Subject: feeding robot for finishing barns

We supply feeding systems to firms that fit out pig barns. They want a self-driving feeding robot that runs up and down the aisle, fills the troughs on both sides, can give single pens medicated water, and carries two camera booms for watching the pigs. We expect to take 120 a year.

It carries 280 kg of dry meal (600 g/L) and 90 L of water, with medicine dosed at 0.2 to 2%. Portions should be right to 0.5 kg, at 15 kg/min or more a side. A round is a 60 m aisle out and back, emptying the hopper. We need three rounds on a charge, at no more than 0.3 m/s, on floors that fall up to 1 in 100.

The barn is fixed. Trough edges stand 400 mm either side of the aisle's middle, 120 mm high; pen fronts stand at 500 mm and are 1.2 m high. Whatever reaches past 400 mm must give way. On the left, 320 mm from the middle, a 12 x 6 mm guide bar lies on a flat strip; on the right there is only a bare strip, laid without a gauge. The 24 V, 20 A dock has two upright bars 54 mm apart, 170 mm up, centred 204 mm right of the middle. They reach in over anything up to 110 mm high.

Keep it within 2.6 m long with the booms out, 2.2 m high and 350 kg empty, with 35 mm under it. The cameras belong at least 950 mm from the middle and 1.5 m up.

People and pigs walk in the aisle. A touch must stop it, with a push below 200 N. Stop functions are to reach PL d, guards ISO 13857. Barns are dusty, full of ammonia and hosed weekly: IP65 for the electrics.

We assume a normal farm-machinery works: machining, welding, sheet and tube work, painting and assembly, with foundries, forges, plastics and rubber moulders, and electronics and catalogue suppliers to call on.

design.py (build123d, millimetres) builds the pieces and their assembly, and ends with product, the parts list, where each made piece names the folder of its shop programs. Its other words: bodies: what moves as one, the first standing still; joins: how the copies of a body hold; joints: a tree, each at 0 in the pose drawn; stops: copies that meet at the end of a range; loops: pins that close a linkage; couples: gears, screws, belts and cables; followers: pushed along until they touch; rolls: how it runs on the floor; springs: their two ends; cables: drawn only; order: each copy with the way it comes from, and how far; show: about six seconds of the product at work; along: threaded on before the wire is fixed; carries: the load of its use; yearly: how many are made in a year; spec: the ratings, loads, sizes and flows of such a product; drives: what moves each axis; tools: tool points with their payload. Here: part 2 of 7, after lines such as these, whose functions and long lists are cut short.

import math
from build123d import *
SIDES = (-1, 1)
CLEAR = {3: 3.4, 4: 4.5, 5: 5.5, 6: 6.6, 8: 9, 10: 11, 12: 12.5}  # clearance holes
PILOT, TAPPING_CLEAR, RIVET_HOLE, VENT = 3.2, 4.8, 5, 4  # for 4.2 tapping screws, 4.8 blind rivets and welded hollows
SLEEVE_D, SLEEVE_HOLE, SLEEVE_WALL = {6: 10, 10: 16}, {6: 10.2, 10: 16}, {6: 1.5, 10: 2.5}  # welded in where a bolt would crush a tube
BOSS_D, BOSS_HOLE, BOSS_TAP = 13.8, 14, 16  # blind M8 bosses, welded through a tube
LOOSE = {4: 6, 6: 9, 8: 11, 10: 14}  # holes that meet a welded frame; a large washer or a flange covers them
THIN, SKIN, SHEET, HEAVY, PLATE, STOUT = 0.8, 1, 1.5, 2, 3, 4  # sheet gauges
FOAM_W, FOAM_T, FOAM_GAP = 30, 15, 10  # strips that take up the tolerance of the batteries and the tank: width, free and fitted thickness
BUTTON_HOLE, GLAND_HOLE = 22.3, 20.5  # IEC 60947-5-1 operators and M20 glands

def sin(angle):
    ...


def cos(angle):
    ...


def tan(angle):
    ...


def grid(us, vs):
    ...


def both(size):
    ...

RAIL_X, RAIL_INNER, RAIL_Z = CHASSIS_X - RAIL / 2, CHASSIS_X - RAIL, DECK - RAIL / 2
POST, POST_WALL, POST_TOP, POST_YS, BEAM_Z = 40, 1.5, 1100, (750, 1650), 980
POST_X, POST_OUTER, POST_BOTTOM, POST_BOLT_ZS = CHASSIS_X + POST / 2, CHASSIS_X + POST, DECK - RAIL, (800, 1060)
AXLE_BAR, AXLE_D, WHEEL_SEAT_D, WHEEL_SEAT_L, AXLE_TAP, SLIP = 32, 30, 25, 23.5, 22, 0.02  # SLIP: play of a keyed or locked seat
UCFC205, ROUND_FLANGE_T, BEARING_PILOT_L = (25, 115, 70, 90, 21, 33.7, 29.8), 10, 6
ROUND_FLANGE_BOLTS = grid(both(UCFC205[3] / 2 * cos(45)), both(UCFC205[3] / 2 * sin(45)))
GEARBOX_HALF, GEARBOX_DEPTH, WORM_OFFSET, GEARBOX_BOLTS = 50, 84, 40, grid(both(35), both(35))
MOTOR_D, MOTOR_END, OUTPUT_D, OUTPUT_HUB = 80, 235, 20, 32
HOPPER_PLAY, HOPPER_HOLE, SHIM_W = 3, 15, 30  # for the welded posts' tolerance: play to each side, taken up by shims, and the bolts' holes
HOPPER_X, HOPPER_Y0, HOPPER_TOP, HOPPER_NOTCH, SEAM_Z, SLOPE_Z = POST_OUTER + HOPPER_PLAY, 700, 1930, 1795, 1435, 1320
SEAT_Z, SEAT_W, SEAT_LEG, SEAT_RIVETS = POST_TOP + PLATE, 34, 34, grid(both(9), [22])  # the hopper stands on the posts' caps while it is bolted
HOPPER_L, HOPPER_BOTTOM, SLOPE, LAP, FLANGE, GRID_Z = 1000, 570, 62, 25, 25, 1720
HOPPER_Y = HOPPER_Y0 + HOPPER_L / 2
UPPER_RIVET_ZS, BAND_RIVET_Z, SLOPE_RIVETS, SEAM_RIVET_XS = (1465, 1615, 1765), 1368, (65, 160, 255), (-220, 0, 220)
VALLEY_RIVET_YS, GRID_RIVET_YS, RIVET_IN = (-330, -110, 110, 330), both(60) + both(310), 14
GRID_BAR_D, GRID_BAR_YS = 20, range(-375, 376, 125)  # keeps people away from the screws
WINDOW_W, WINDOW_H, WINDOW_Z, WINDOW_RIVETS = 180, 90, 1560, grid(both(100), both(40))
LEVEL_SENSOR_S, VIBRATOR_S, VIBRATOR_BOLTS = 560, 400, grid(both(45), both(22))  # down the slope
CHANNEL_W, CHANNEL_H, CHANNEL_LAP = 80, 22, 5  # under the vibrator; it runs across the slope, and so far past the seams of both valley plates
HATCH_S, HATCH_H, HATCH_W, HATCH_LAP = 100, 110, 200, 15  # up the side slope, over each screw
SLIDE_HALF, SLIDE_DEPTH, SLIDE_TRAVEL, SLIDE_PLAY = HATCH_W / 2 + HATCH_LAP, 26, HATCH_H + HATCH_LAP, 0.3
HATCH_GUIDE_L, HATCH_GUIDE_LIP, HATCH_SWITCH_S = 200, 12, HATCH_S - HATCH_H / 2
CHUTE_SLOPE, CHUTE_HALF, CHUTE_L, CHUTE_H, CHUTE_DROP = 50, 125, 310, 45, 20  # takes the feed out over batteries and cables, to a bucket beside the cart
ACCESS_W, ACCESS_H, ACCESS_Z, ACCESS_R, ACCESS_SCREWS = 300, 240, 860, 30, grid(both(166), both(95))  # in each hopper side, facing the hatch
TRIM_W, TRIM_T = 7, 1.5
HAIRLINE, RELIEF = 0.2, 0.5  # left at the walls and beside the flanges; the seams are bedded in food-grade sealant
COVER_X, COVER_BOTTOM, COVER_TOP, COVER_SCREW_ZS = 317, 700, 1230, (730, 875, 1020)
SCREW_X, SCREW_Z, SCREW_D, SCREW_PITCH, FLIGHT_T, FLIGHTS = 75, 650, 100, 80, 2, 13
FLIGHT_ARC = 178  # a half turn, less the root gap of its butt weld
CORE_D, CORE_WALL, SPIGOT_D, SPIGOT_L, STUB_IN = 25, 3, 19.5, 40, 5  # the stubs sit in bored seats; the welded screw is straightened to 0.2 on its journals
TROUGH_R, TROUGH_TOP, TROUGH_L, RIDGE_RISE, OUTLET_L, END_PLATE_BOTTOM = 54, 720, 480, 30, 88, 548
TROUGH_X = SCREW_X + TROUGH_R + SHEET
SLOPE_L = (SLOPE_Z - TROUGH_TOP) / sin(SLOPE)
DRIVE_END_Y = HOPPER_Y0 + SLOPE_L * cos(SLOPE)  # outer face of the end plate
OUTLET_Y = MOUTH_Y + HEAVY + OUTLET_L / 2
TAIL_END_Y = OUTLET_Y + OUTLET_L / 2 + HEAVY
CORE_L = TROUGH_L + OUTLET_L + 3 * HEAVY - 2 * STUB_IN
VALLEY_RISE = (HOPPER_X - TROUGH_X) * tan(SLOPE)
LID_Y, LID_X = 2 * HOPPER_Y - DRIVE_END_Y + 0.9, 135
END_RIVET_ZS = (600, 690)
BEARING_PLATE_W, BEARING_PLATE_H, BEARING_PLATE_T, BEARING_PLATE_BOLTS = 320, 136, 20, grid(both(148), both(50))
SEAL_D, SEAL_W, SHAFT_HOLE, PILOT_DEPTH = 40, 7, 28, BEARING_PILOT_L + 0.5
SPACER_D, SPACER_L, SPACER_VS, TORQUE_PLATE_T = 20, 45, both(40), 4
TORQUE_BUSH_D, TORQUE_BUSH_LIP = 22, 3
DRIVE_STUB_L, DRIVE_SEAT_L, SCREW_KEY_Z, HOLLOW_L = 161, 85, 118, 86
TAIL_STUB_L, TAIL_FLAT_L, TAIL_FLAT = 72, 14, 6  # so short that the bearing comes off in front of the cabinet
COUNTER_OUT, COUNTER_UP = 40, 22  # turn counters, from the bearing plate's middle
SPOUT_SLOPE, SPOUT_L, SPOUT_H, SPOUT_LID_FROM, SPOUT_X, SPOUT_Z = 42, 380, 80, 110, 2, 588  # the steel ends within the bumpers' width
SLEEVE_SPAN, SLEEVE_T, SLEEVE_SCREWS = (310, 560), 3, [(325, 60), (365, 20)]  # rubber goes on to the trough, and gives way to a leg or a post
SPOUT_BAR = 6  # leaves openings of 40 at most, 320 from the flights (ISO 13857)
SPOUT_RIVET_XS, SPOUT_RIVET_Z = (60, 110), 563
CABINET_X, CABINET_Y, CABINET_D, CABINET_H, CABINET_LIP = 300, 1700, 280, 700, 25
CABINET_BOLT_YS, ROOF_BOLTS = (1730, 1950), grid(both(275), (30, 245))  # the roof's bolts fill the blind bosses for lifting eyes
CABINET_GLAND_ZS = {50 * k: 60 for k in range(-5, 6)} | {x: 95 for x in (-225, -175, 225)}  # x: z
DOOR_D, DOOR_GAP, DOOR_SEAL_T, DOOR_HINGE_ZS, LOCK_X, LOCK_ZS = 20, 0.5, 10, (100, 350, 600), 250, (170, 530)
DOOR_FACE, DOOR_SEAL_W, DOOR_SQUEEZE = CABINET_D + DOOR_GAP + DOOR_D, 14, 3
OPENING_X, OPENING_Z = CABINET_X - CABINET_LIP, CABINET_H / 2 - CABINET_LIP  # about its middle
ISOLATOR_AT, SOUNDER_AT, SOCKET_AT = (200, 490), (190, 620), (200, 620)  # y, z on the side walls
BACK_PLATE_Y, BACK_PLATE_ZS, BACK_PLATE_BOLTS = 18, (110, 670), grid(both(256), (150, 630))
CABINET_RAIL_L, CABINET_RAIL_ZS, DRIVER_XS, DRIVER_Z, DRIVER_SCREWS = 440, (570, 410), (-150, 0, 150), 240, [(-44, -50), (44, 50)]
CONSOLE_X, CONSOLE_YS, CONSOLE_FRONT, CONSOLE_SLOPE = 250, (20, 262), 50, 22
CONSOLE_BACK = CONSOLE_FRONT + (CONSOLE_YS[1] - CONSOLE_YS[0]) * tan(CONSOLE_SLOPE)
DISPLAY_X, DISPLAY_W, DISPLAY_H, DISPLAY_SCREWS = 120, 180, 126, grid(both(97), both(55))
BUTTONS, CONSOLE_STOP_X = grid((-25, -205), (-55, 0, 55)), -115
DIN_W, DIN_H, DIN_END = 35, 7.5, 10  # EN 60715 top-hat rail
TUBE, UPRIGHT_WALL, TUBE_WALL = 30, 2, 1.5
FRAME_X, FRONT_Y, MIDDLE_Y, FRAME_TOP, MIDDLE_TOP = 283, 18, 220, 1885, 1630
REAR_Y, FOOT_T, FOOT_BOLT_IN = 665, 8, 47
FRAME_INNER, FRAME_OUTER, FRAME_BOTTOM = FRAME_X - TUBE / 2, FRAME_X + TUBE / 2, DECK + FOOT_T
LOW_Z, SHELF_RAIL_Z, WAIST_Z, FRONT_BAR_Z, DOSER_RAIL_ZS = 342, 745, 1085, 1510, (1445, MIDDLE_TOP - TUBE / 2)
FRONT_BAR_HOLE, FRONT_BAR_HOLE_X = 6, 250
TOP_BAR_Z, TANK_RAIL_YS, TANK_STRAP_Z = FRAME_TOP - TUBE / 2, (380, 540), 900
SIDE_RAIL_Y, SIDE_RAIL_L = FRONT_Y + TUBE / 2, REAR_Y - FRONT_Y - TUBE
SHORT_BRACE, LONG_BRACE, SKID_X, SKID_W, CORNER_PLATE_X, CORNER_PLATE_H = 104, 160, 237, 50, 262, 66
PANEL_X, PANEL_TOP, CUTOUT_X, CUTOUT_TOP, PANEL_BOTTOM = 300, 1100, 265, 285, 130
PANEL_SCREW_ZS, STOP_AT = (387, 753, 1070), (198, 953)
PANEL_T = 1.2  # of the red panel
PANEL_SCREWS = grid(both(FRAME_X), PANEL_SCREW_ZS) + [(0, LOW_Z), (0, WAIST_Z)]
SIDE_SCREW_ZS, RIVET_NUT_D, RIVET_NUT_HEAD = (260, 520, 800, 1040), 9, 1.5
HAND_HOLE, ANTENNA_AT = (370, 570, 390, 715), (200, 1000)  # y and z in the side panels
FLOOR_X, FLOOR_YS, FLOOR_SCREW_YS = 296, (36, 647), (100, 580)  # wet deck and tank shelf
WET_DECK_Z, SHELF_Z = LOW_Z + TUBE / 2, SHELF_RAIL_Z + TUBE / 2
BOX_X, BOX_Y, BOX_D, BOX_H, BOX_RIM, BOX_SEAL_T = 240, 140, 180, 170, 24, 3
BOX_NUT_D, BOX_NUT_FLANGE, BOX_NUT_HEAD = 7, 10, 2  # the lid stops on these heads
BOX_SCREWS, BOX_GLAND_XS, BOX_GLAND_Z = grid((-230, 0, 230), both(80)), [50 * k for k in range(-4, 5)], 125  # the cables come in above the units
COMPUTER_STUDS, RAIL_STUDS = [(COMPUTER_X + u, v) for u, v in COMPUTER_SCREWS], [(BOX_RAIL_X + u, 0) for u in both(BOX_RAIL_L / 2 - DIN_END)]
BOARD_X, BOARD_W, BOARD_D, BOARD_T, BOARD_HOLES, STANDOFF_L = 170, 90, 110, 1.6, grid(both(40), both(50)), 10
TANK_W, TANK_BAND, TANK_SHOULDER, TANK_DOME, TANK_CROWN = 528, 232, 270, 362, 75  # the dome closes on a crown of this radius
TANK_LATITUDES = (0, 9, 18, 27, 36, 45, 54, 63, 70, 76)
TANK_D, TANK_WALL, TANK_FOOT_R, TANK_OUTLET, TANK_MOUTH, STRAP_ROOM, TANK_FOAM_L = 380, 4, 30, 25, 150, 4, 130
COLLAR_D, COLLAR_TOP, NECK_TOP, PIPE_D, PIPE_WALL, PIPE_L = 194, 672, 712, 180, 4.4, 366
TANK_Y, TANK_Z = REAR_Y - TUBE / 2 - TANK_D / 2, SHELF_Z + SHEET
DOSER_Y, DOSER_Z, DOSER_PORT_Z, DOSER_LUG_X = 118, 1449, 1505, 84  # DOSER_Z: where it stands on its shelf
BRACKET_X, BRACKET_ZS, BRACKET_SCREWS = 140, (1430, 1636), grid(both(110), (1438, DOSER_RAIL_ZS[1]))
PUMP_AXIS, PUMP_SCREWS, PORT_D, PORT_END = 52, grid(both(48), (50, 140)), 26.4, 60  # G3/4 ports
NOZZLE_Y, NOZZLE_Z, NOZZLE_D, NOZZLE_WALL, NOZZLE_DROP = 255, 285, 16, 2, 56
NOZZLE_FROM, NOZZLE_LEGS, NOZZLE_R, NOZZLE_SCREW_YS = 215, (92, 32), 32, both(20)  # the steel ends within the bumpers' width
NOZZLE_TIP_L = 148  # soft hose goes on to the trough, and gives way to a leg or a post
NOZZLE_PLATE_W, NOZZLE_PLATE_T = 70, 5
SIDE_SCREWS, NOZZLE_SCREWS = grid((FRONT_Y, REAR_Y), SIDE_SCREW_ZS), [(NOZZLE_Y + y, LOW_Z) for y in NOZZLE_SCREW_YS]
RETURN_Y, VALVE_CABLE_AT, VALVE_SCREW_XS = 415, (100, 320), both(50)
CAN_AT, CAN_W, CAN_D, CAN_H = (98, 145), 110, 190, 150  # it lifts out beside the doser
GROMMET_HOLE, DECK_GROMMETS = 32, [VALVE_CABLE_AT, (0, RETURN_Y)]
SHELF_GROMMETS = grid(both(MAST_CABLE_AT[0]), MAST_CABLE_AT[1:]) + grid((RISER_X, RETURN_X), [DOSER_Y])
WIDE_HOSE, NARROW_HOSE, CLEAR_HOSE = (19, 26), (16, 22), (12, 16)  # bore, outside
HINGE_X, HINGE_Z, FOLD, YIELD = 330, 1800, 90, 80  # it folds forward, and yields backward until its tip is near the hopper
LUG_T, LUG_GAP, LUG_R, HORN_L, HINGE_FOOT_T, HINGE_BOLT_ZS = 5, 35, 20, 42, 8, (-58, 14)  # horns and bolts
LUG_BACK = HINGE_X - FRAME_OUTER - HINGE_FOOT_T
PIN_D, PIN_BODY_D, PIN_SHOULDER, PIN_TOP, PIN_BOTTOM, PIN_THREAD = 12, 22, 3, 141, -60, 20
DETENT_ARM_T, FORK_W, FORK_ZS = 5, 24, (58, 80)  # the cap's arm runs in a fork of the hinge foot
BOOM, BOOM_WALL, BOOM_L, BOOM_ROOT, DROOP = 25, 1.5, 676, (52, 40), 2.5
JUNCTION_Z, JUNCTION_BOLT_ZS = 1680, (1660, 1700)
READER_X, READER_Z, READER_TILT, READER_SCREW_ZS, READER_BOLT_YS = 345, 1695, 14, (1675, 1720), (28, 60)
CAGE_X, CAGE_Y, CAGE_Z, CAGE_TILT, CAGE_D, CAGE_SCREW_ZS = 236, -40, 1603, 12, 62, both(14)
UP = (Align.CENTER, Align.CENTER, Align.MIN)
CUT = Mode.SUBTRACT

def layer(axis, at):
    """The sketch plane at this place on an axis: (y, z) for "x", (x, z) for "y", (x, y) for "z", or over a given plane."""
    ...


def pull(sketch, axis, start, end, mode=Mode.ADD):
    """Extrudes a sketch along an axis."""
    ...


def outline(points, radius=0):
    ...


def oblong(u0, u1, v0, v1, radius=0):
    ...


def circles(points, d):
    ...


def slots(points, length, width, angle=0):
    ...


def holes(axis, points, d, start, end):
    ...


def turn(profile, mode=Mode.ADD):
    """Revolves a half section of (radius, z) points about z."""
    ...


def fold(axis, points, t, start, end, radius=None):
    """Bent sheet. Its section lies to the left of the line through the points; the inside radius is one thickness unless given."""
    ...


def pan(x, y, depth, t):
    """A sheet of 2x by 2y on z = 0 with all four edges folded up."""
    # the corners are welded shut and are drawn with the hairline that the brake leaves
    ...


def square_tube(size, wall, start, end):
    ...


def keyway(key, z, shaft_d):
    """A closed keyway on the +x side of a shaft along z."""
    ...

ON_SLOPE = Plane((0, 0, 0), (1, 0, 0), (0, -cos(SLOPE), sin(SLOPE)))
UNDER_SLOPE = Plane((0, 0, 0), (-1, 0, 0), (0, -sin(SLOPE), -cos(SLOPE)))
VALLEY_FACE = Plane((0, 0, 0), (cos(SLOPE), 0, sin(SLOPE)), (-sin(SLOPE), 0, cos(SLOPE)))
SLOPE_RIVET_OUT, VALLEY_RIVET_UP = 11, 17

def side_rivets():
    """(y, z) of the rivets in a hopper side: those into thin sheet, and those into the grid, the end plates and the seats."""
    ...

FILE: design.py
def access_opening(margin=0):
    return oblong(*both(ACCESS_W / 2 + margin), *both(ACCESS_H / 2 + margin), ACCESS_R + margin)


def make_right_hopper_side():
    """About the middle of its top edge, on the inner face; the rim is folded in as a stiffener."""
    half, low = HOPPER_L / 2, HOPPER_BOTTOM - HOPPER_TOP

    def own(points):
        return [(y - HOPPER_Y, z - HOPPER_TOP) for y, z in points]

    with BuildPart() as side:
        fold("y", [(SKIN, low), (SKIN, 0), (-30, 0), (-30, -18)], SKIN, -half, half)
        pull(outline([(-half, low), (260 - half, low), (-half, low + 200)]), "x", 0, SKIN, CUT)
        pull(outline([(half, low), (half, low + 200), (half - 90, low)]), "x", 0, SKIN, CUT)
        holes("x", own(sum(side_rivets(), [])), RIVET_HOLE, 0, SKIN)
        holes("x", own(grid(POST_YS, POST_BOLT_ZS)), HOPPER_HOLE, 0, SKIN)
        pull(Pos(0, ACCESS_Z - HOPPER_TOP) * access_opening(), "x", 0, SKIN, CUT)
        holes("x", own((HOPPER_Y + u, ACCESS_Z + v) for u, v in ACCESS_SCREWS), RIVET_NUT_D, 0, SKIN)
    return side.part


def make_left_hopper_side():
    with BuildPart() as side:
        add(mirror(make_right_hopper_side(), Plane.YZ, mode=Mode.PRIVATE))
    return side.part


def make_access_panel():
    with BuildPart() as panel:
        with BuildSketch():
            RectangleRounded(2 * ACCESS_SCREWS[-1][0] + 22, ACCESS_H + 2 * TRIM_W + 2, 12)
        extrude(amount=THIN)
        holes("z", ACCESS_SCREWS, CLEAR[6], 0, THIN)
    return panel.part


def make_hopper_seat():
    """About its corner, on the hopper side's inner face."""
    with BuildPart() as seat:
        fold("y", [(-SEAT_LEG, 0), (0, 0), (0, SEAT_LEG)], HEAVY, *both(SEAT_W / 2))
        holes("x", SEAT_RIVETS, RIVET_HOLE, -HEAVY, 0)
    return seat.part


def make_hopper_shim():
    """Slotted, so that it goes in past a started bolt. It is cut from 1, 2 and 3 mm sheet and stacked to suit the gap; the nominal one is drawn"""
    with BuildPart() as shim:
        with BuildSketch():
            RectangleRounded(POST, SHIM_W, 3)
            add(slots([(-POST / 2, 0)], POST + CLEAR[8], CLEAR[8]), mode=CUT)
        extrude(amount=HOPPER_PLAY)
    return shim.part


def hopper_end(window):
    """Upper end wall, about the seam; it laps inside the lower one."""
    top, flat = HOPPER_NOTCH - SEAM_Z, HOPPER_X - 2 * SKIN
    with BuildPart() as end:
        fold("x", [(20, top), (0, top), (0, -LAP)], SKIN, -flat, flat)
        fold("z", [(-HOPPER_X, FLANGE), (-HOPPER_X, 0), (HOPPER_X, 0), (HOPPER_X, FLANGE)], SKIN, 5, top - 5)
        pull(oblong(*both(HOPPER_X - HAIRLINE), -LAP, 5 - RELIEF), "y", 0, SKIN)  # below the flanges it reaches the side walls
        holes("x", [(RIVET_IN, z - SEAM_Z) for z in UPPER_RIVET_ZS], RIVET_HOLE, -HOPPER_X, HOPPER_X)
        holes("y", grid(SEAM_RIVET_XS, [-LAP / 2]), RIVET_HOLE, 0, SKIN)
        if window:
            middle = WINDOW_Z - SEAM_Z
            pull(oblong(-WINDOW_W / 2, WINDOW_W / 2, middle - WINDOW_H / 2, middle + WINDOW_H / 2, 15), "y", 0, SKIN, CUT)
            holes("y", [(u, middle + v) for u, v in WINDOW_RIVETS], RIVET_HOLE, 0, SKIN)
    return end.part


def make_hopper_end():
    return hopper_end(window=False)


def make_window_end():
    return hopper_end(window=True)


def make_window_pane():
    with BuildPart() as pane:
        with BuildSketch():
            RectangleRounded(WINDOW_W + 44, WINDOW_H + 24, 8)
        extrude(amount=HEAVY)
        holes("z", WINDOW_RIVETS, RIVET_HOLE, 0, HEAVY)
    return pane.part


def hopper_slope(fitted):
    """Lower end wall, about its bend."""
    band, flat = SEAM_Z - SLOPE_Z, HOPPER_X - 2 * SKIN
    with BuildPart() as slope:
        fold("x", [(0, band), (0, 0), (SLOPE_L * cos(SLOPE), -SLOPE_L * sin(SLOPE))], SKIN, -flat, flat)
        fold("z", [(-HOPPER_X, FLANGE), (-HOPPER_X, 0), (HOPPER_X, 0), (HOPPER_X, FLANGE)], SKIN, 10, band - LAP - 5)
        fold(ON_SLOPE, [(HOPPER_X, -22), (HOPPER_X, SKIN), (-HOPPER_X, SKIN), (-HOPPER_X, -22)], SKIN, -45, -275)
        # between and above the flanges it reaches the side walls
        fold("x", [(0, 10 - RELIEF), (0, 0), ((45 - RELIEF) * cos(SLOPE), (RELIEF - 45) * sin(SLOPE))], SKIN, *both(HOPPER_X - HAIRLINE))
        pull(oblong(*both(HOPPER_X - HAIRLINE), band - LAP - 5 + RELIEF, band), "y", 0, SKIN)
        for s in SIDES:
            pull(outline([(s * flat, 300), (s * flat, SLOPE_L), (s * (TROUGH_X + 9), SLOPE_L)]), UNDER_SLOPE, 1, -3, CUT)
        rivets = [ON_SLOPE.from_local_coords((0, -SLOPE_RIVET_OUT, -s)) for s in SLOPE_RIVETS]
        holes("x", [(p.Y, p.Z) for p in rivets] + [(RIVET_IN, BAND_RIVET_Z - SLOPE_Z)], RIVET_HOLE, -HOPPER_X, HOPPER_X)
        holes("y", grid(SEAM_RIVET_XS, [band - LAP / 2]), RIVET_HOLE, 0, SKIN)
        if fitted:
            holes(UNDER_SLOPE, [(0, LEVEL_SENSOR_S)], 18.5, 1, -3)
    return slope.part


def make_front_slope():
    return hopper_slope(fitted=True)


def make_rear_slope():
    return hopper_slope(fitted=False)


def make_valley_plate():
    """Side slope, about its lower edge; its slanted edges lie on the end slopes."""
    run, length = HOPPER_X - TROUGH_X, VALLEY_RISE / sin(SLOPE) - 4
    foot = HOPPER_Y - DRIVE_END_Y - SKIN / sin(SLOPE) - 0.1
    head = foot + length * cos(SLOPE)
    with BuildPart() as valley:
        fold("y", [(0, 0), (run, VALLEY_RISE), (run, VALLEY_RISE + 30)], SKIN, -head, head)
        for s in SIDES:
            pull(outline([(0, s * foot), (length, s * head), (0, s * head)]), VALLEY_FACE, -1, 3, CUT)
        pull(oblong(HATCH_S - HATCH_H / 2, HATCH_S + HATCH_H / 2, *both(HATCH_W / 2), 20), VALLEY_FACE, -1, 3, CUT)
        holes("x", grid(VALLEY_RIVET_YS, [VALLEY_RISE + VALLEY_RIVET_UP]), RIVET_HOLE, run - 2 * SKIN, run)
    return valley.part


def make_hatch_slide():
    """It is pushed up the slope by its rim, to let the feed out and clear a screw, and pushed down to shut the feed off."""
    with BuildPart() as slide:
        pan(HATCH_H / 2 + HATCH_LAP, SLIDE_HALF, SLIDE_DEPTH, SKIN)
        holes("y", [(0, SLIDE_DEPTH / 2)], RIVET_NUT_D, 0, SLIDE_HALF)  # for the clamp bolt's nut
    return slide.part


def make_hatch_guide():
    """About the middle of its foot, on the face toward the slide. The slide's bolt clamps it, and stops at the ends of its slot."""
    lip = SLIDE_DEPTH + SLIDE_PLAY + SHEET
    with BuildPart() as guide:
        fold("x", [(SHEET, 0), (SHEET, lip), (-HATCH_GUIDE_LIP, lip)], SHEET, *both(HATCH_GUIDE_L / 2))
        pull(slots([(0, SLIDE_DEPTH / 2)], SLIDE_TRAVEL + 6, CLEAR[6]), "y", 0, SHEET, CUT)
    return guide.part


def over_chute(s, out=0):
    """The chute's (x, z) of a point that lies s up the side slope, and so far out from it."""
    x, z = s * cos(SLOPE) + out * sin(SLOPE), CHUTE_DROP + s * sin(SLOPE) - out * cos(SLOPE)
    return (x * cos(CHUTE_SLOPE) - z * sin(CHUTE_SLOPE), x * sin(CHUTE_SLOPE) + z * cos(CHUTE_SLOPE))


def make_hatch_chute():
    """x runs down from the floor's upper edge. Its cheeks are welded to the trough and the side slope, and the rear one carries the hatch's switch."""
    half, foot, top = CHUTE_HALF, 3, HATCH_SWITCH_S + 15
    cheek = [(0, foot), (-foot * tan(CHUTE_SLOPE), foot), over_chute(0), over_chute(top), over_chute(top, SLIDE_DEPTH + 4), (2 * CHUTE_H, CHUTE_H), (0, CHUTE_H)]
    with BuildPart() as chute:
        fold("x", [(-half, CHUTE_H), (-half, 0), (half, 0), (half, CHUTE_H)], THIN, 0, CHUTE_L)
        for s in SIDES:
            pull(outline(cheek), "y", s * half, s * (half - THIN))
        pull(outline([(CHUTE_L, foot), (CHUTE_L, CHUTE_H), (CHUTE_L - CHUTE_H * tan(CHUTE_SLOPE), CHUTE_H)]), "y", -half, half, CUT)
        holes("y", [over_chute(HATCH_SWITCH_S, SLIDE_DEPTH / 2)], CLEAR[12], -half, half)  # in both, so that one piece serves left and right
    return chute.part


def make_vibrator_channel():
    """y points down the slope. Its legs are welded to the slope from valley to valley, so that those plates take the shaking in their planes."""
    half, flat = CHANNEL_W / 2, CHANNEL_W / 2 - 3 * HEAVY
    upper, lower = (round(TROUGH_X + (SLOPE_L - VIBRATOR_S - y) * cos(SLOPE)) + CHANNEL_LAP for y in both(half))
    with BuildPart() as channel:
        fold("x", [(half, 0), (half, CHANNEL_H), (-half, CHANNEL_H), (-half, 0)], HEAVY, -upper, upper)
        for s in SIDES:
            pull(outline([(s * upper, -flat), (s * lower, flat), (s * lower, half), (s * upper, half)]), "z", 0, CHANNEL_H, CUT)
        holes("z", VIBRATOR_BOLTS, 6, 0, CHANNEL_H)  # for clinch studs
    return channel.part


def make_grid_bar():
    with BuildPart() as bar:
        Cylinder(GRID_BAR_D / 2, 2 * (HOPPER_X - HEAVY))
        Hole(GRID_BAR_D / 2 - SKIN)
    return bar.part


def make_grid_strip():
    with BuildPart() as strip:
        with BuildSketch(Plane.YZ):
            RectangleRounded(2 * GRID_BAR_YS[-1] + 30, 30, 5)
        extrude(amount=HEAVY / 2, both=True)
        holes("x", grid(GRID_RIVET_YS, [0]), RIVET_HOLE, -HEAVY, HEAVY)
        holes("x", grid(GRID_BAR_YS, [0]), VENT, -HEAVY, HEAVY)
    return strip.part


def make_hopper_cover():
    with BuildPart() as cover:
        with BuildSketch():
            add(oblong(-COVER_X, COVER_X, 0, COVER_TOP - COVER_BOTTOM, 5))
        extrude(amount=THIN)
        holes("z", [(x, z - COVER_BOTTOM) for x, z in grid(both(POST_X), COVER_SCREW_ZS)], LOOSE[4], 0, THIN)
    return cover.part


# ---------------------------------------------------------------- feed screws; the trough's pieces lie about the screws' height

def make_trough():
    """Two U troughs and the ridge that divides them, rolled from one sheet."""
    top = TROUGH_TOP - SCREW_Z
    with BuildPart() as trough:
        with BuildSketch(Plane.XZ):
            with BuildLine():
                for r in (TROUGH_R, TROUGH_R + SHEET):
                    for s in SIDES:
                        Line((s * (SCREW_X + r), top), (s * (SCREW_X + r), 0))
                        CenterArc((s * SCREW_X, 0), r, 180, 180)
                        Line((s * (SCREW_X - r), 0), (s * (SCREW_X - r), RIDGE_RISE))
                    CenterArc((0, RIDGE_RISE), SCREW_X - r, 0, 180)
                for s in SIDES:
                    Line((s * TROUGH_X, top), (s * (TROUGH_X - SHEET), top))
            make_face()
        extrude(amount=-TROUGH_L)
    return trough.part


SPOUT_RIVETS = [(s * x, SPOUT_RIVET_Z - SCREW_Z) for s in SIDES for x in SPOUT_RIVET_XS]


def end_plate(outlet):
    with BuildPart() as plate:
        fold("z", [(-HOPPER_X, FLANGE), (-HOPPER_X, 0), (HOPPER_X, 0), (HOPPER_X, FLANGE)], HEAVY, END_PLATE_BOTTOM - SCREW_Z, TROUGH_TOP - SCREW_Z)
        for s in SIDES:
            pull(outline([(s * 170, -110), (s * 330, -110), (s * 330, -72), (s * 208, -72)]), "y", -1, FLANGE + 1, CUT)
        holes("y", grid(both(SCREW_X), [0]), 2 * TROUGH_R, 0, HEAVY)  # the screws go in here
        holes("y", BEARING_PLATE_BOLTS, CLEAR[6], 0, HEAVY)
        holes("x", [(RIVET_IN, z - SCREW_Z) for z in END_RIVET_ZS], RIVET_HOLE, -HOPPER_X, HOPPER_X)
        if outlet:
            holes("y", SPOUT_RIVETS, RIVET_HOLE, 0, HEAVY)
    return plate.part


def make_drive_end_plate():
    return end_plate(outlet=False)


def make_tail_end_plate():
    return end_plate(outlet=True)


def make_mouth_plate():
    with BuildPart() as plate:
        with BuildSketch():
            add(oblong(-LID_X, LID_X, END_PLATE_BOTTOM - SCREW_Z, TROUGH_TOP - SCREW_Z))
        extrude(amount=HEAVY)
        holes("z", grid(both(SCREW_X), [0]), 2 * TROUGH_R, 0, HEAVY)
        holes("z", SPOUT_RIVETS, RIVET_HOLE, 0, HEAVY)
    return plate.part


def make_tunnel_lid():
    """About the outlet's middle; it keeps the feed from running past a standing screw."""
    with BuildPart() as lid:
        fold("y", [(LID_X, -138), (LID_X, SHEET), (-LID_X, SHEET), (-LID_X, -138)], SHEET, -OUTLET_L / 2, OUTLET_L / 2)
        pull(oblong(2 * SHEET - LID_X, LID_X - 2 * SHEET, LID_Y - OUTLET_Y, TAIL_END_Y - OUTLET_Y), "z", 0, SHEET)
    return lid.part


def make_bearing_plate():
    """The bearing's pilot and the seal sit on one axis."""
    shafts = grid(both(SCREW_X), [0])
    with BuildPart() as plate:
        Box(BEARING_PLATE_W, BEARING_PLATE_H, BEARING_PLATE_T, align=UP)
        with Locations(*[(*shaft, BEARING_PLATE_T) for shaft in shafts]):
            CounterBoreHole(SHAFT_HOLE / 2, SEAL_D / 2, PILOT_DEPTH + SEAL_W)
        holes("z", shafts, UCFC205[2], BEARING_PLATE_T - PILOT_DEPTH, BEARING_PLATE_T)
        holes("z", [(x + u, v) for x, _ in shafts for u, v in ROUND_FLANGE_BOLTS], 10, 0, BEARING_PLATE_T)
        holes("z", grid([0], SPACER_VS), 8, 0, BEARING_PLATE_T)
        holes("z", BEARING_PLATE_BOLTS, CLEAR[6], 0, BEARING_PLATE_T)
    return plate.part


def make_screw_core():
    with BuildPart() as core:
        Cylinder(CORE_D / 2, CORE_L, align=UP)
        Hole(CORE_D / 2 - CORE_WALL)
        holes("z", [(0, 0)], SPIGOT_D, 0, SPIGOT_L + 2)
        holes("z", [(0, 0)], SPIGOT_D, CORE_L - SPIGOT_L - 2, CORE_L)
        holes("x", [(0, CORE_L - SPIGOT_L - 12)], VENT, 0, CORE_D)
    return core.part


def flight_face(side, radii):
    """Half section of one face of the flight; it is steepest at the core."""
    return [(r, side * FLIGHT_T / 2 * math.hypot(1, SCREW_PITCH / (2 * math.pi * r))) for r in radii]


def make_screw_flight():
    """Half a turn of a right-hand helix."""
    radii = (CORE_D / 2 + 0.1, 17, 24, 35, SCREW_D / 2)
    upper, lower = flight_face(1, radii), flight_face(-1, radii)
    with BuildPart() as flight:
        with BuildLine() as path:
            Helix(SCREW_PITCH, SCREW_PITCH * FLIGHT_ARC / 360, SCREW_D / 4)
        with BuildSketch(Plane.XZ):
            with BuildLine():
                Spline(*upper)
                Spline(*lower)
                Line(upper[0], lower[0])
                Line(upper[-1], lower[-1])
            make_face()
        sweep(path=path.line, is_frenet=True)
    return flight.part


STUB_R, SPIGOT_R = (CORE_D - SLIP) / 2, (SPIGOT_D - SLIP) / 2
STUB_SPIGOT = [(0, -SPIGOT_L), (SPIGOT_R - 1, -SPIGOT_L), (SPIGOT_R, 1 - SPIGOT_L), (SPIGOT_R, 0), (STUB_R, 0)]


def make_drive_stub():
    seat, shoulder = (OUTPUT_D - SLIP) / 2, DRIVE_STUB_L - DRIVE_SEAT_L
    with BuildPart() as stub:
        turn(STUB_SPIGOT + [(STUB_R, shoulder - 2), (STUB_R - 1, shoulder), (seat, shoulder), (seat, DRIVE_STUB_L - 1), (seat - 1, DRIVE_STUB_L), (0, DRIVE_STUB_L)])
        keyway("screw", SCREW_KEY_Z, OUTPUT_D)
        holes("z", [(0, 0)], 8, DRIVE_STUB_L, DRIVE_STUB_L - AXLE_TAP)
    return stub.part


def make_tail_stub():
    with BuildPart() as stub:
        turn(STUB_SPIGOT + [(STUB_R, TAIL_STUB_L - 2), (STUB_R - 1, TAIL_STUB_L), (0, TAIL_STUB_L)])
        pull(oblong(CORE_D / 2 - TAIL_FLAT, CORE_D, -CORE_D, CORE_D), "z", TAIL_STUB_L - TAIL_FLAT_L, TAIL_STUB_L, CUT)  # the turn counter sees this flat go by
    return stub.part


def make_motor_spacer():
    with BuildPart() as spacer:
        Cylinder(SPACER_D / 2, SPACER_L, align=UP)
        Hole(CLEAR[8] / 2)
    return spacer.part


def make_torque_plate():
    """About the shaft, on which the gearmotor rides; its ear takes the torque through a rubber bush."""
    ear = (-SCREW_X, SPACER_VS[1])
    with BuildPart() as plate:
        with BuildSketch():
            with Locations(*GEARBOX_BOLTS):
                Circle(11)
            with Locations(ear):
                Circle(TORQUE_BUSH_D / 2 + 8)
            make_hull()
        extrude(amount=TORQUE_PLATE_T)
        holes("z", [(0, 0)], OUTPUT_HUB + 6, 0, TORQUE_PLATE_T)
        holes("z", GEARBOX_BOLTS, CLEAR[6], 0, TORQUE_PLATE_T)
        holes("z", [ear], TORQUE_BUSH_D, 0, TORQUE_PLATE_T)
    return plate.part


def make_counter_bracket():
    """On the tail bearing plate: y up, z outward. One leg holds both turn counters."""
    top = SPACER_VS[1] + COUNTER_UP
    with BuildPart() as bracket:
        fold("x", [(SPACER_VS[0] - 14, 0), (top, 0), (top, COUNTER_OUT)], PLATE, -15, 15)
        pull(oblong(-SCREW_X - 16, SCREW_X + 16, COUNTER_OUT - 13, COUNTER_OUT + 13, 3), "y", top - PLATE, top)
        holes("z", grid([0], SPACER_VS), CLEAR[8], 0, PLATE)
        holes("y", grid(both(SCREW_X), [COUNTER_OUT]), 12, top - PLATE, top)
    return bracket.part


def make_spout():
    """x runs down the slope from the floor's upper edge."""
    half = OUTLET_L / 2
    offsets = [(x - SPOUT_X, SPOUT_RIVET_Z - SPOUT_Z) for x in SPOUT_RIVET_XS]
    with BuildPart() as spout:
        fold("x", [(-half, SPOUT_H), (-half, 0), (half, 0), (half, SPOUT_H)], SKIN, 0, SPOUT_L)
        pull(outline([(0, 7), ((SPOUT_H - 7) / tan(SPOUT_SLOPE), SPOUT_H), (0, SPOUT_H)]), "y", -half, half, CUT)
        holes("y", [(x * cos(SPOUT_SLOPE) - z * sin(SPOUT_SLOPE), x * sin(SPOUT_SLOPE) + z * cos(SPOUT_SLOPE)) for x, z in offsets], RIVET_HOLE, -half, half)
        holes("y", SLEEVE_SCREWS, PILOT, -half, half)
    return spout.part


def make_spout_lid():
    with BuildPart() as lid:
        with BuildSketch():
            add(oblong(0, SPOUT_L - SPOUT_LID_FROM, -OUTLET_L / 2, OUTLET_L / 2))
        extrude(amount=SKIN)
    return lid.part


def make_spout_guard():
    """A cross in the spout's mouth keeps arms out."""
    with BuildPart() as guard:
        with BuildSketch(Plane.YZ):
            Rectangle(OUTLET_L - 2 * SKIN, SPOUT_BAR)
            Rectangle(SPOUT_BAR, SPOUT_H - SKIN)
        extrude(amount=-HEAVY)
    return guard.part


def make_spout_sleeve():
    """A length of extruded rubber duct, closed all round, pushed over the spout's end."""
    half, top = OUTLET_L / 2, SPOUT_H + SKIN
    with BuildPart() as sleeve:
        with BuildSketch(layer("x", SLEEVE_SPAN[0])):
            add(oblong(*both(half + SLEEVE_T), -SLEEVE_T, top + SLEEVE_T, SLEEVE_T))
            add(oblong(-half, half, 0, top), mode=CUT)
        extrude(amount=SLEEVE_SPAN[1] - SLEEVE_SPAN[0])
        holes("y", SLEEVE_SCREWS, RIVET_HOLE, -OUTLET_L, OUTLET_L)
    return sleeve.part


# ---------------------------------------------------------------- control cabinet, about the foot of its back wall

# The console's top: y points up the slope, x to the operator's right
CONSOLE_TOP = Plane((0, sum(CONSOLE_YS) / 2, (CONSOLE_FRONT + CONSOLE_BACK) / 2), (-1, 0, 0), (0, sin(CONSOLE_SLOPE), cos(CONSOLE_SLOPE)))
CONSOLE_SECTION = [(CONSOLE_YS[1], 0), (CONSOLE_YS[1], CONSOLE_FRONT), (CONSOLE_YS[0], CONSOLE_BACK), (CONSOLE_YS[0], 0)]


def make_cabinet_shell():
    x, lip = CABINET_X, OPENING_X
    with BuildPart() as shell:
        fold("z", [(-lip, CABINET_D), (-x, CABINET_D), (-x, 0), (x, 0), (x, CABINET_D), (lip, CABINET_D)], SKIN, SHEET, CABINET_H - SHEET)
        holes("y", list(CABINET_GLAND_ZS.items()), GLAND_HOLE, 0, SKIN)
        holes("y", BACK_PLATE_BOLTS, 5, 0, SKIN)  # for clinch studs
        holes("x", [ISOLATOR_AT], BUTTON_HOLE, 0, x)
        holes("x", [SOUNDER_AT], GLAND_HOLE, 0, x)
        holes("x", [SOCKET_AT], GLAND_HOLE, -x, 0)
    return shell.part


def cabinet_end(roof):
    lip = OPENING_X - 0.5
    with BuildPart() as end:
        fold("x", [(0, 0), (CABINET_D, 0), (CABINET_D, CABINET_LIP)], SHEET, -lip, lip)
        pull(oblong(-CABINET_X, CABINET_X, 0, CABINET_D - 2 * SHEET), "z", 0, SHEET)
        if roof:
            pull(oblong(12 - CONSOLE_X, CONSOLE_X - 12, CONSOLE_YS[0] + 8, CONSOLE_YS[1] - 12, 8), "z", 0, SHEET, CUT)
            holes("z", ROOF_BOLTS, BOSS_HOLE, 0, SHEET)
        else:
            holes("z", [(x, y - CABINET_Y) for x, y in grid(both(RAIL_X), CABINET_BOLT_YS)], LOOSE[8], 0, SHEET)  # bedded in sealant, over blind bosses
    return end.part


def make_cabinet_floor():
    return cabinet_end(roof=False)


def make_cabinet_roof():
    return cabinet_end(roof=True)


def make_console():
    with BuildPart() as console:
        fold("x", CONSOLE_SECTION, SKIN, SKIN - CONSOLE_X, CONSOLE_X - SKIN)
        pull(oblong(-DISPLAY_X - DISPLAY_W / 2, DISPLAY_W / 2 - DISPLAY_X, -DISPLAY_H / 2, DISPLAY_H / 2), CONSOLE_TOP, 1, -3, CUT)
        holes(CONSOLE_TOP, [(u - DISPLAY_X, v) for u, v in DISPLAY_SCREWS], CLEAR[4], 1, -3)
        holes(CONSOLE_TOP, [(-x, v) for x, v in BUTTONS + [(CONSOLE_STOP_X, 0)]], BUTTON_HOLE, 1, -3)
    return console.part


def make_console_side():
    with BuildPart() as side:
        with BuildSketch(Plane.YZ):
            add(outline(CONSOLE_SECTION))
            fillet(vertices().sort_by(Axis.Y)[2:], 2 * SKIN)
        extrude(amount=SKIN / 2, both=True)
    return side.part


def make_door_collar():
    """Half of the lining of the opening, about its middle; the edge bites into the door's seal."""
    with BuildPart() as collar:
        fold("y", [(OPENING_X, 0), (OPENING_X, OPENING_Z), (-OPENING_X, OPENING_Z), (-OPENING_X, 0)], SKIN, CABINET_D - SKIN, DOOR_FACE - SKIN - DOOR_SEAL_T + DOOR_SQUEEZE)
    return collar.part


def make_door():
    with BuildPart() as door:
        pan(CABINET_X, CABINET_H / 2 - 2, DOOR_D, SKIN)
        holes("z", [(LOCK_X, z - CABINET_H / 2) for z in LOCK_ZS], BUTTON_HOLE, 0, SKIN)
    return door.part


def make_back_plate():
    face = BACK_PLATE_Y - SHEET
    rail_screws = grid(both(CABINET_RAIL_L / 2 - DIN_END), CABINET_RAIL_ZS)
    with BuildPart() as plate:
        fold("z", [(-268, SKIN), (-240, SKIN), (-240, face), (240, face), (240, SKIN), (268, SKIN)], SHEET, *BACK_PLATE_ZS)
        holes("y", BACK_PLATE_BOLTS, CLEAR[5], 0, face)
        holes("y", rail_screws + [(x - u, DRIVER_Z + v) for x in DRIVER_XS for u, v in DRIVER_SCREWS], PILOT, face, BACK_PLATE_Y)
    return plate.part


# ---------------------------------------------------------------- module frame
# The holes for the panels' screws and rivet nuts are drilled after welding, through a template, here and in the hopper's posts

def make_upright():
    """Holes go through both side walls, so that one piece serves left and right."""
    def at(zs):
        return [(0, z - FRAME_BOTTOM) for z in zs]

    with BuildPart() as upright:
        square_tube(TUBE, UPRIGHT_WALL, 0, FRAME_TOP - FRAME_BOTTOM)
        holes("y", at(PANEL_SCREW_ZS), RIVET_NUT_D, -TUBE, 0)
        holes("y", at(CAGE_Z + z for z in CAGE_SCREW_ZS), PILOT, -TUBE, 0)
        holes("y", at(READER_SCREW_ZS), PILOT, 0, TUBE)
        holes("x", at(SIDE_SCREW_ZS), PILOT, -TUBE, TUBE)
        holes("x", at(JUNCTION_BOLT_ZS), SLEEVE_HOLE[6], -TUBE, TUBE)
        holes("x", at(HINGE_Z + z for z in HINGE_BOLT_ZS), BOSS_HOLE, -TUBE, TUBE)
    return upright.part


def make_rear_post():
    with BuildPart() as post:
        square_tube(TUBE, UPRIGHT_WALL, 0, PANEL_TOP - FRAME_BOTTOM)
        holes("x", [(0, z - FRAME_BOTTOM) for z in SIDE_SCREW_ZS], PILOT, -TUBE, TUBE)
        holes("y", [(0, TANK_STRAP_Z - FRAME_BOTTOM)], SLEEVE_HOLE[6], -TUBE, TUBE)
    return post.part


def make_middle_upright():
    with BuildPart() as upright:
        square_tube(TUBE, TUBE_WALL, 0, MIDDLE_TOP - PANEL_TOP)
    return upright.part


def side_rail(floor_screws, nozzle):
    """Along z; y points up."""
    with BuildPart() as rail:
        square_tube(TUBE, TUBE_WALL, 0, SIDE_RAIL_L)
        holes("y", [(0, SIDE_RAIL_L / 2)], VENT, -TUBE, 0)
        if floor_screws:
            holes("y", [(0, y - SIDE_RAIL_Y) for y in FLOOR_SCREW_YS], PILOT, 0, TUBE)
        if nozzle:
            holes("x", [(0, NOZZLE_Y + y - SIDE_RAIL_Y) for y in NOZZLE_SCREW_YS], SLEEVE_HOLE[6], -TUBE, TUBE)
    return rail.part


def make_deck_rail():
    return side_rail(floor_screws=True, nozzle=True)


def make_shelf_rail():
    return side_rail(floor_screws=True, nozzle=False)


def make_waist_rail():
    return side_rail(floor_screws=False, nozzle=False)

def make_cross_rail():
    """Along z; y points up and x to the front."""
    with BuildPart() as rail:
        square_tube(TUBE, TUBE_WALL, -FRAME_INNER, FRAME_INNER)
        holes("y", [(0, 0)], VENT, -TUBE, 0)
    return rail.part


def drilled_rail(points, d):
    """A cross rail with holes in its front."""
    with BuildPart() as rail:
        add(make_cross_rail())
        holes("x", points, d, 0, TUBE)
    return rail.part


def make_front_bar():
    return drilled_rail(grid([0], both(FRONT_BAR_HOLE_X)), FRONT_BAR_HOLE)


def make_panel_rail():
    return drilled_rail([(0, 0)], RIVET_NUT_D)


def doser_rail(screw_z, rail_z):
    return drilled_rail(grid([screw_z - rail_z], both(BRACKET_SCREWS[-1][0])), PILOT)


def make_lower_doser_rail():
    return doser_rail(BRACKET_SCREWS[0][1], DOSER_RAIL_ZS[0])


def make_upper_doser_rail():
    return doser_rail(BRACKET_SCREWS[1][1], DOSER_RAIL_ZS[1])


def brace(length):
    """Mitred at both ends, with the long side on +x."""
    half = length / 2
    with BuildPart() as strut:
        square_tube(TUBE, TUBE_WALL, -half - TUBE, half + TUBE)
        pull(outline([(-TUBE, TUBE - half), (TUBE, -half - TUBE), (TUBE, half + TUBE), (-TUBE, half - TUBE)]), "y", -TUBE, TUBE, Mode.INTERSECT)
        holes("y", [(0, 0)], VENT, 0, TUBE)
    return strut.part


def make_short_brace():
    return brace(SHORT_BRACE)


def make_long_brace():
    return brace(LONG_BRACE)


def make_frame_foot():
    """About its post; x points outward and y to the bolt."""
    half, bolt = TUBE / 2, (RAIL_X - FRAME_X, FOOT_BOLT_IN)
    with BuildPart() as foot:
        with BuildSketch():
            add(outline([(-half - 2, -half), (half, -half), (half, bolt[1] + 20), (bolt[0] - 18, bolt[1] + 20), (bolt[0] - 18, 28), (-half - 2, 4)], 2))
        extrude(amount=FOOT_T / 2, both=True)
        holes("z", [bolt], LOOSE[10], -FOOT_T, FOOT_T)
    return foot.part


def make_top_skid():
    with BuildPart() as skid:
        fold("x", [(-90, 72 * tan(20)), (-18, 0), (TUBE / 2, 0)], STOUT, -SKID_W / 2, SKID_W / 2)
    return skid.part


def make_corner_plate():
    with BuildPart() as plate:
        fold("z", [(0, -40), (0, 0), (-56, 0)], PLATE, -CORNER_PLATE_H / 2, CORNER_PLATE_H / 2)
        pull(slots(grid([-33], both(6)), 28, 6), "y", -PLATE, 0, CUT)
        holes("x", grid([-24], both(14)), CLEAR[8], -PLATE, 0)
    return plate.part


def make_front_panel():
    def own(points):
        return [(x, z - PANEL_TOP) for x, z in points]

    with BuildPart() as panel:
        with BuildSketch():
            add(oblong(-PANEL_X, PANEL_X, PANEL_BOTTOM - PANEL_TOP, 0, 4))
            add(oblong(-CUTOUT_X, CUTOUT_X, -PANEL_TOP, CUTOUT_TOP - PANEL_TOP, 15), mode=CUT)
        extrude(amount=PANEL_T)
        holes("z", own(PANEL_SCREWS), LOOSE[6], 0, PANEL_T)
        holes("z", own([STOP_AT]), BUTTON_HOLE, 0, PANEL_T)
    return panel.part


def make_side_panel():
    """About the foot of the front upright."""
    with BuildPart() as panel:
        with BuildSketch(Plane.YZ):
            add(oblong(2 - FRONT_Y, REAR_Y + TUBE / 2 - FRONT_Y, 0, PANEL_TOP - FRAME_BOTTOM, 4))
            with Locations((NOZZLE_Y - FRONT_Y, 0)):
                RectangleRounded(NOZZLE_PLATE_W + 4, 2 * (WET_DECK_Z - 1 - FRAME_BOTTOM), 4, mode=CUT)  # it comes off past the nozzle
            add(oblong(*(y - FRONT_Y for y in HAND_HOLE[:2]), *(z - FRAME_BOTTOM for z in HAND_HOLE[2:]), 30), mode=CUT)  # to the tank's cock and the strainer
            add(circles([(ANTENNA_AT[0] - FRONT_Y, ANTENNA_AT[1] - FRAME_BOTTOM)], GLAND_HOLE), mode=CUT)
        extrude(amount=THIN / 2, both=True)
        holes("x", [(y - FRONT_Y, z - FRAME_BOTTOM) for y, z in SIDE_SCREWS], LOOSE[4], -THIN, THIN)
    return panel.part


# ---------------------------------------------------------------- medication module

def make_wet_deck():
    """About the middle of the computer box."""
    def own(points):
        return [(x, y - BOX_Y) for x, y in points]

    front, back = (y - BOX_Y for y in FLOOR_YS)
    with BuildPart() as deck:
        fold("x", [(front, 20), (front, 0), (back, 0), (back, 20)], SHEET, -FLOOR_X, FLOOR_X)
        holes("z", own(grid(both(FRAME_X), FLOOR_SCREW_YS)), TAPPING_CLEAR, 0, SHEET)
        holes("z", COMPUTER_STUDS + RAIL_STUDS, 4, 0, SHEET)
        holes("z", own((u, TANK_Y + v) for u, v in PUMP_SCREWS), CLEAR[5], 0, SHEET)
        holes("z", [(BOARD_X + u, v) for u, v in BOARD_HOLES], 4.2, 0, SHEET)
        holes("z", own(grid(VALVE_SCREW_XS, [NOZZLE_Y])), CLEAR[6], 0, SHEET)
        holes("z", own(DECK_GROMMETS), GROMMET_HOLE, 0, SHEET)
    return deck.part


def make_box_wall():
    """A pan that stands on its edges; its floor is the rim for the lid."""
    with BuildPart() as wall:
        pan(BOX_X, BOX_D / 2, BOX_H, SKIN)
        pull(oblong(BOX_RIM - BOX_X, BOX_X - BOX_RIM, BOX_RIM - BOX_D / 2, BOX_D / 2 - BOX_RIM, 6), "z", 0, SKIN, CUT)
        holes("z", BOX_SCREWS, BOX_NUT_D, 0, SKIN)
        holes("y", grid(BOX_GLAND_XS, [BOX_H - BOX_GLAND_Z]), GLAND_HOLE, -BOX_D, 0)
    return wall.part


def make_box_seal():
    with BuildPart() as seal:
        with BuildSketch():
            RectangleRounded(2 * BOX_X - 4, BOX_D - 4, 4)
            RectangleRounded(2 * (BOX_X - BOX_RIM), BOX_D - 2 * BOX_RIM, 6, mode=CUT)
        extrude(amount=BOX_SEAL_T)
        holes("z", BOX_SCREWS, BOX_NUT_FLANGE, 0, BOX_SEAL_T)
    return seal.part


def make_box_lid():
    with BuildPart() as lid:
        pan(BOX_X + 2, BOX_D / 2 + 2, 15, SKIN)
        holes("z", BOX_SCREWS, CLEAR[5], 0, SKIN)
    return lid.part


def make_dosing_board():
    with BuildPart() as board:
        Box(BOARD_W, BOARD_D, BOARD_T, align=UP)
        holes("z", BOARD_HOLES, 3.2, 0, BOARD_T)
    return board.part


def make_tank_shelf():
    """About the tank's outlet."""
    def own(points):
        return [(x, y - TANK_Y) for x, y in points]

    front, back = (y - TANK_Y for y in FLOOR_YS)
    with BuildPart() as shelf:
        fold("x", [(front, 20), (front, 0), (back, 0)], SHEET, -FLOOR_X, FLOOR_X)
        holes("z", own(grid(both(FRAME_X), FLOOR_SCREW_YS)), TAPPING_CLEAR, 0, SHEET)
        holes("z", [(0, 0)], 70, 0, SHEET)
        holes("z", own(SHELF_GROMMETS), GROMMET_HOLE, 0, SHEET)
    return shelf.part


def make_can_holder():
    x, y = CAN_W / 2 + 3, CAN_D / 2 + 3
    with BuildPart() as holder:
        fold("z", [(-x, 45 - y), (-x, -y), (x, -y), (x, y), (-x, y), (-x, y - 45)], SHEET, 0, 50)
    return holder.part


def tank_section(width, depth, band):
    """Two round flanks between a flat band in front and one behind."""
    with BuildSketch() as section:
        with BuildLine():
            for s in SIDES:
                ThreePointArc((s * band / 2, -depth / 2), (s * width / 2, 0), (s * band / 2, depth / 2))
                Line((-band / 2, s * depth / 2), (band / 2, s * depth / 2))
        make_face()
    return section.sketch


def tank_body(inset=0):
    """The tank's outside or, with an inset, the room in it."""
    sections = []
    for angle in TANK_LATITUDES:
        full = cos(angle) ** 0.92
        half_w, half_d = (TANK_CROWN + (size / 2 - TANK_CROWN) * full for size in (TANK_W, TANK_D))
        lean_w, lean_d = (math.atan2((size / 2 - TANK_CROWN) * sin(angle), TANK_DOME * cos(angle)) for size in (TANK_W, TANK_D))
        drop = inset if angle == TANK_LATITUDES[-1] else inset * math.sin(lean_d)
        half_w -= inset / math.cos(lean_w) - drop * math.tan(lean_w)
        half_d -= inset / math.cos(lean_d) - drop * math.tan(lean_d)
        band = TANK_BAND * min(1, 0.35 + full) - inset / 4
        sections.append(layer("z", TANK_SHOULDER + TANK_DOME * sin(angle) - drop) * tank_section(2 * half_w, 2 * half_d, band))
    collar, neck, ledge = COLLAR_D / 2 - inset, PIPE_D / 2 - PIPE_WALL - 3 - inset, TANK_SHOULDER + TANK_DOME * sin(TANK_LATITUDES[-1]) - inset
    with BuildPart() as body:
        pull(tank_section(TANK_W - 2 * inset, TANK_D - 2 * inset, TANK_BAND - inset / 4), "z", inset, TANK_SHOULDER)
        fillet(body.edges().group_by(Axis.Z)[0], TANK_FOOT_R - inset)
        loft(sections)
        with BuildSketch(Plane.XZ):
            step, top = COLLAR_TOP - inset, NECK_TOP - inset
            add(outline([(0, ledge - 5), (collar + 8, ledge - 5), (collar + 8, ledge), (collar, ledge), (collar, step), (neck, step), (neck, top), (0, top)]))
            for corner, radius in (((collar, ledge), 3 + inset), ((collar, step), 6 - inset), ((neck, step), 3 + inset), ((neck, top), 6 - inset)):
                fillet(vertices().sort_by_distance(corner)[0], radius)
        revolve(axis=Axis.Z)
    return body.part


def make_tank():
    with BuildPart() as tank:
        add(tank_body())
        add(tank_body(TANK_WALL), mode=CUT)
        holes("z", [(0, 0)], TANK_MOUTH, NECK_TOP - 2 * TANK_WALL, NECK_TOP)
        holes("z", [(0, 0)], TANK_OUTLET, 0, 2 * TANK_WALL)
    return tank.part


def make_filler_pipe():
    with BuildPart() as pipe:
        Cylinder(PIPE_D / 2, PIPE_L, align=UP)
        Hole(PIPE_D / 2 - PIPE_WALL)
    return pipe.part


def make_tank_strap():
    """About the tank's axis. It stands clear of the flanks, and its foam strip presses the tank against the rear rail."""
    flank, back = TANK_D / 2 + FOAM_GAP, TANK_D / 2 - SHEET
    x = TANK_W / 2 + STRAP_ROOM
    with BuildPart() as strap:
        fold("z", [(x, 100), (x, -flank), (-x, -flank), (-x, 100)], SHEET, -15, 15, radius=flank)
        fold("z", [(FLOOR_X, back + SHEET), (x, back + SHEET), (x, 100)], SHEET, -15, 15)
        fold("z", [(-x, 100), (-x, back + SHEET), (-FLOOR_X, back + SHEET)], SHEET, -15, 15)
        holes("y", grid(both(FRAME_X), [0]), CLEAR[6], back, back + SHEET)
    return strap.part


def make_doser_back_plate():
    low, high = (z - DOSER_Z for z in BRACKET_ZS)
    with BuildPart() as plate:
        fold("z", [(BRACKET_X, -22), (BRACKET_X, 0), (-BRACKET_X, 0), (-BRACKET_X, -22)], HEAVY, low, high)
        holes("y", [(x, z - DOSER_Z) for x, z in BRACKET_SCREWS], TAPPING_CLEAR, -HEAVY, 0)
    return plate.part


def make_doser_shelf():
    """About the doser's axis."""
    with BuildPart() as shelf:
        fold("x", [(-76, 30), (-76, -HEAVY), (MIDDLE_Y - TUBE / 2 - HEAVY - DOSER_Y, -HEAVY)], HEAVY, 2 * HEAVY - BRACKET_X, BRACKET_X - 2 * HEAVY)
        holes("z", [(0, 0)], 126, -HEAVY, 0)
        holes("z", grid(both(DOSER_LUG_X), [0]), CLEAR[6], -HEAVY, 0)
    return shelf.part


def make_nozzle():
    corner = NOZZLE_LEGS[0] + NOZZLE_R * tan(NOZZLE_DROP / 2)
    drop = NOZZLE_LEGS[1] + NOZZLE_R * tan(NOZZLE_DROP / 2)
    with BuildPart() as nozzle:
        with BuildLine() as path:
            FilletPolyline((0, 0, 0), (corner, 0, 0), (corner + drop * cos(NOZZLE_DROP), 0, -drop * sin(NOZZLE_DROP)), radius=NOZZLE_R)
        with BuildSketch(Plane.YZ):
            Circle(NOZZLE_D / 2)
            Circle(NOZZLE_D / 2 - NOZZLE_WALL, mode=CUT)
        sweep(path=path.line)
    return nozzle.part


def make_nozzle_tip():
    return make_ring(*NARROW_HOSE, NOZZLE_TIP_L)


def make_nozzle_plate():
    half, bolts = NOZZLE_PLATE_W / 2, LOW_Z - NOZZLE_Z
    with BuildPart() as plate:
        with BuildSketch(Plane.YZ):
            add(outline([(-18, -18), (18, -18), (half, 30), (half, bolts + 12), (-half, bolts + 12), (-half, 30)], 4))
        extrude(amount=NOZZLE_PLATE_T)
        holes("x", [(0, 0)], NOZZLE_D + 0.3, 0, NOZZLE_PLATE_T)
        holes("x", grid(NOZZLE_SCREW_YS, [bolts]), CLEAR[6], 0, NOZZLE_PLATE_T)
    return plate.part


# ---------------------------------------------------------------- booms: x points outward

def make_hinge_foot():
    """Its wings back the stop lug's horns, and its fork keeps the detent from turning."""
    slot, shoulder = DETENT_ARM_T / 2 + 0.25, HINGE_BOLT_ZS[1] + 13
    half = [(22, HINGE_BOLT_ZS[0] - 13), (22, -46), (HORN_L, -16), (HORN_L, 2), (22, 2), (22, shoulder), (FORK_W / 2, shoulder + 15), (FORK_W / 2, FORK_ZS[1]), (slot, FORK_ZS[1]), (slot, FORK_ZS[0])]
    with BuildPart() as foot:
        with BuildSketch(Plane.YZ):
            add(outline(half + [(-y, z) for y, z in half[::-1]], 2))
        extrude(amount=-HINGE_FOOT_T)
        holes("x", grid([0], HINGE_BOLT_ZS), CLEAR[8], -HINGE_FOOT_T, 0)
    return foot.part


def make_stop_lug():
    """The boom's cheeks meet its horns at both ends of the swing."""
    cheek = BOOM / 2 + PLATE

    def horn(angle, side, along, across):
        return (along * cos(angle) - side * across * sin(angle), along * sin(angle) + side * across * cos(angle))

    with BuildPart() as lug:
        with BuildSketch():
            add(outline([(-LUG_BACK, -HORN_L), horn(-FOLD, -1, HORN_L, cheek), horn(-FOLD, -1, 0, cheek), horn(YIELD, 1, 0, cheek),
                         horn(YIELD, 1, HORN_L, cheek), horn(YIELD, 1, HORN_L, cheek + 6), (-LUG_BACK, HORN_L)]))
            Circle(LUG_R)
        extrude(amount=LUG_T / 2, both=True)
        holes("z", [(0, 0)], PIN_BODY_D + 0.4, -LUG_T, LUG_T)
    return lug.part
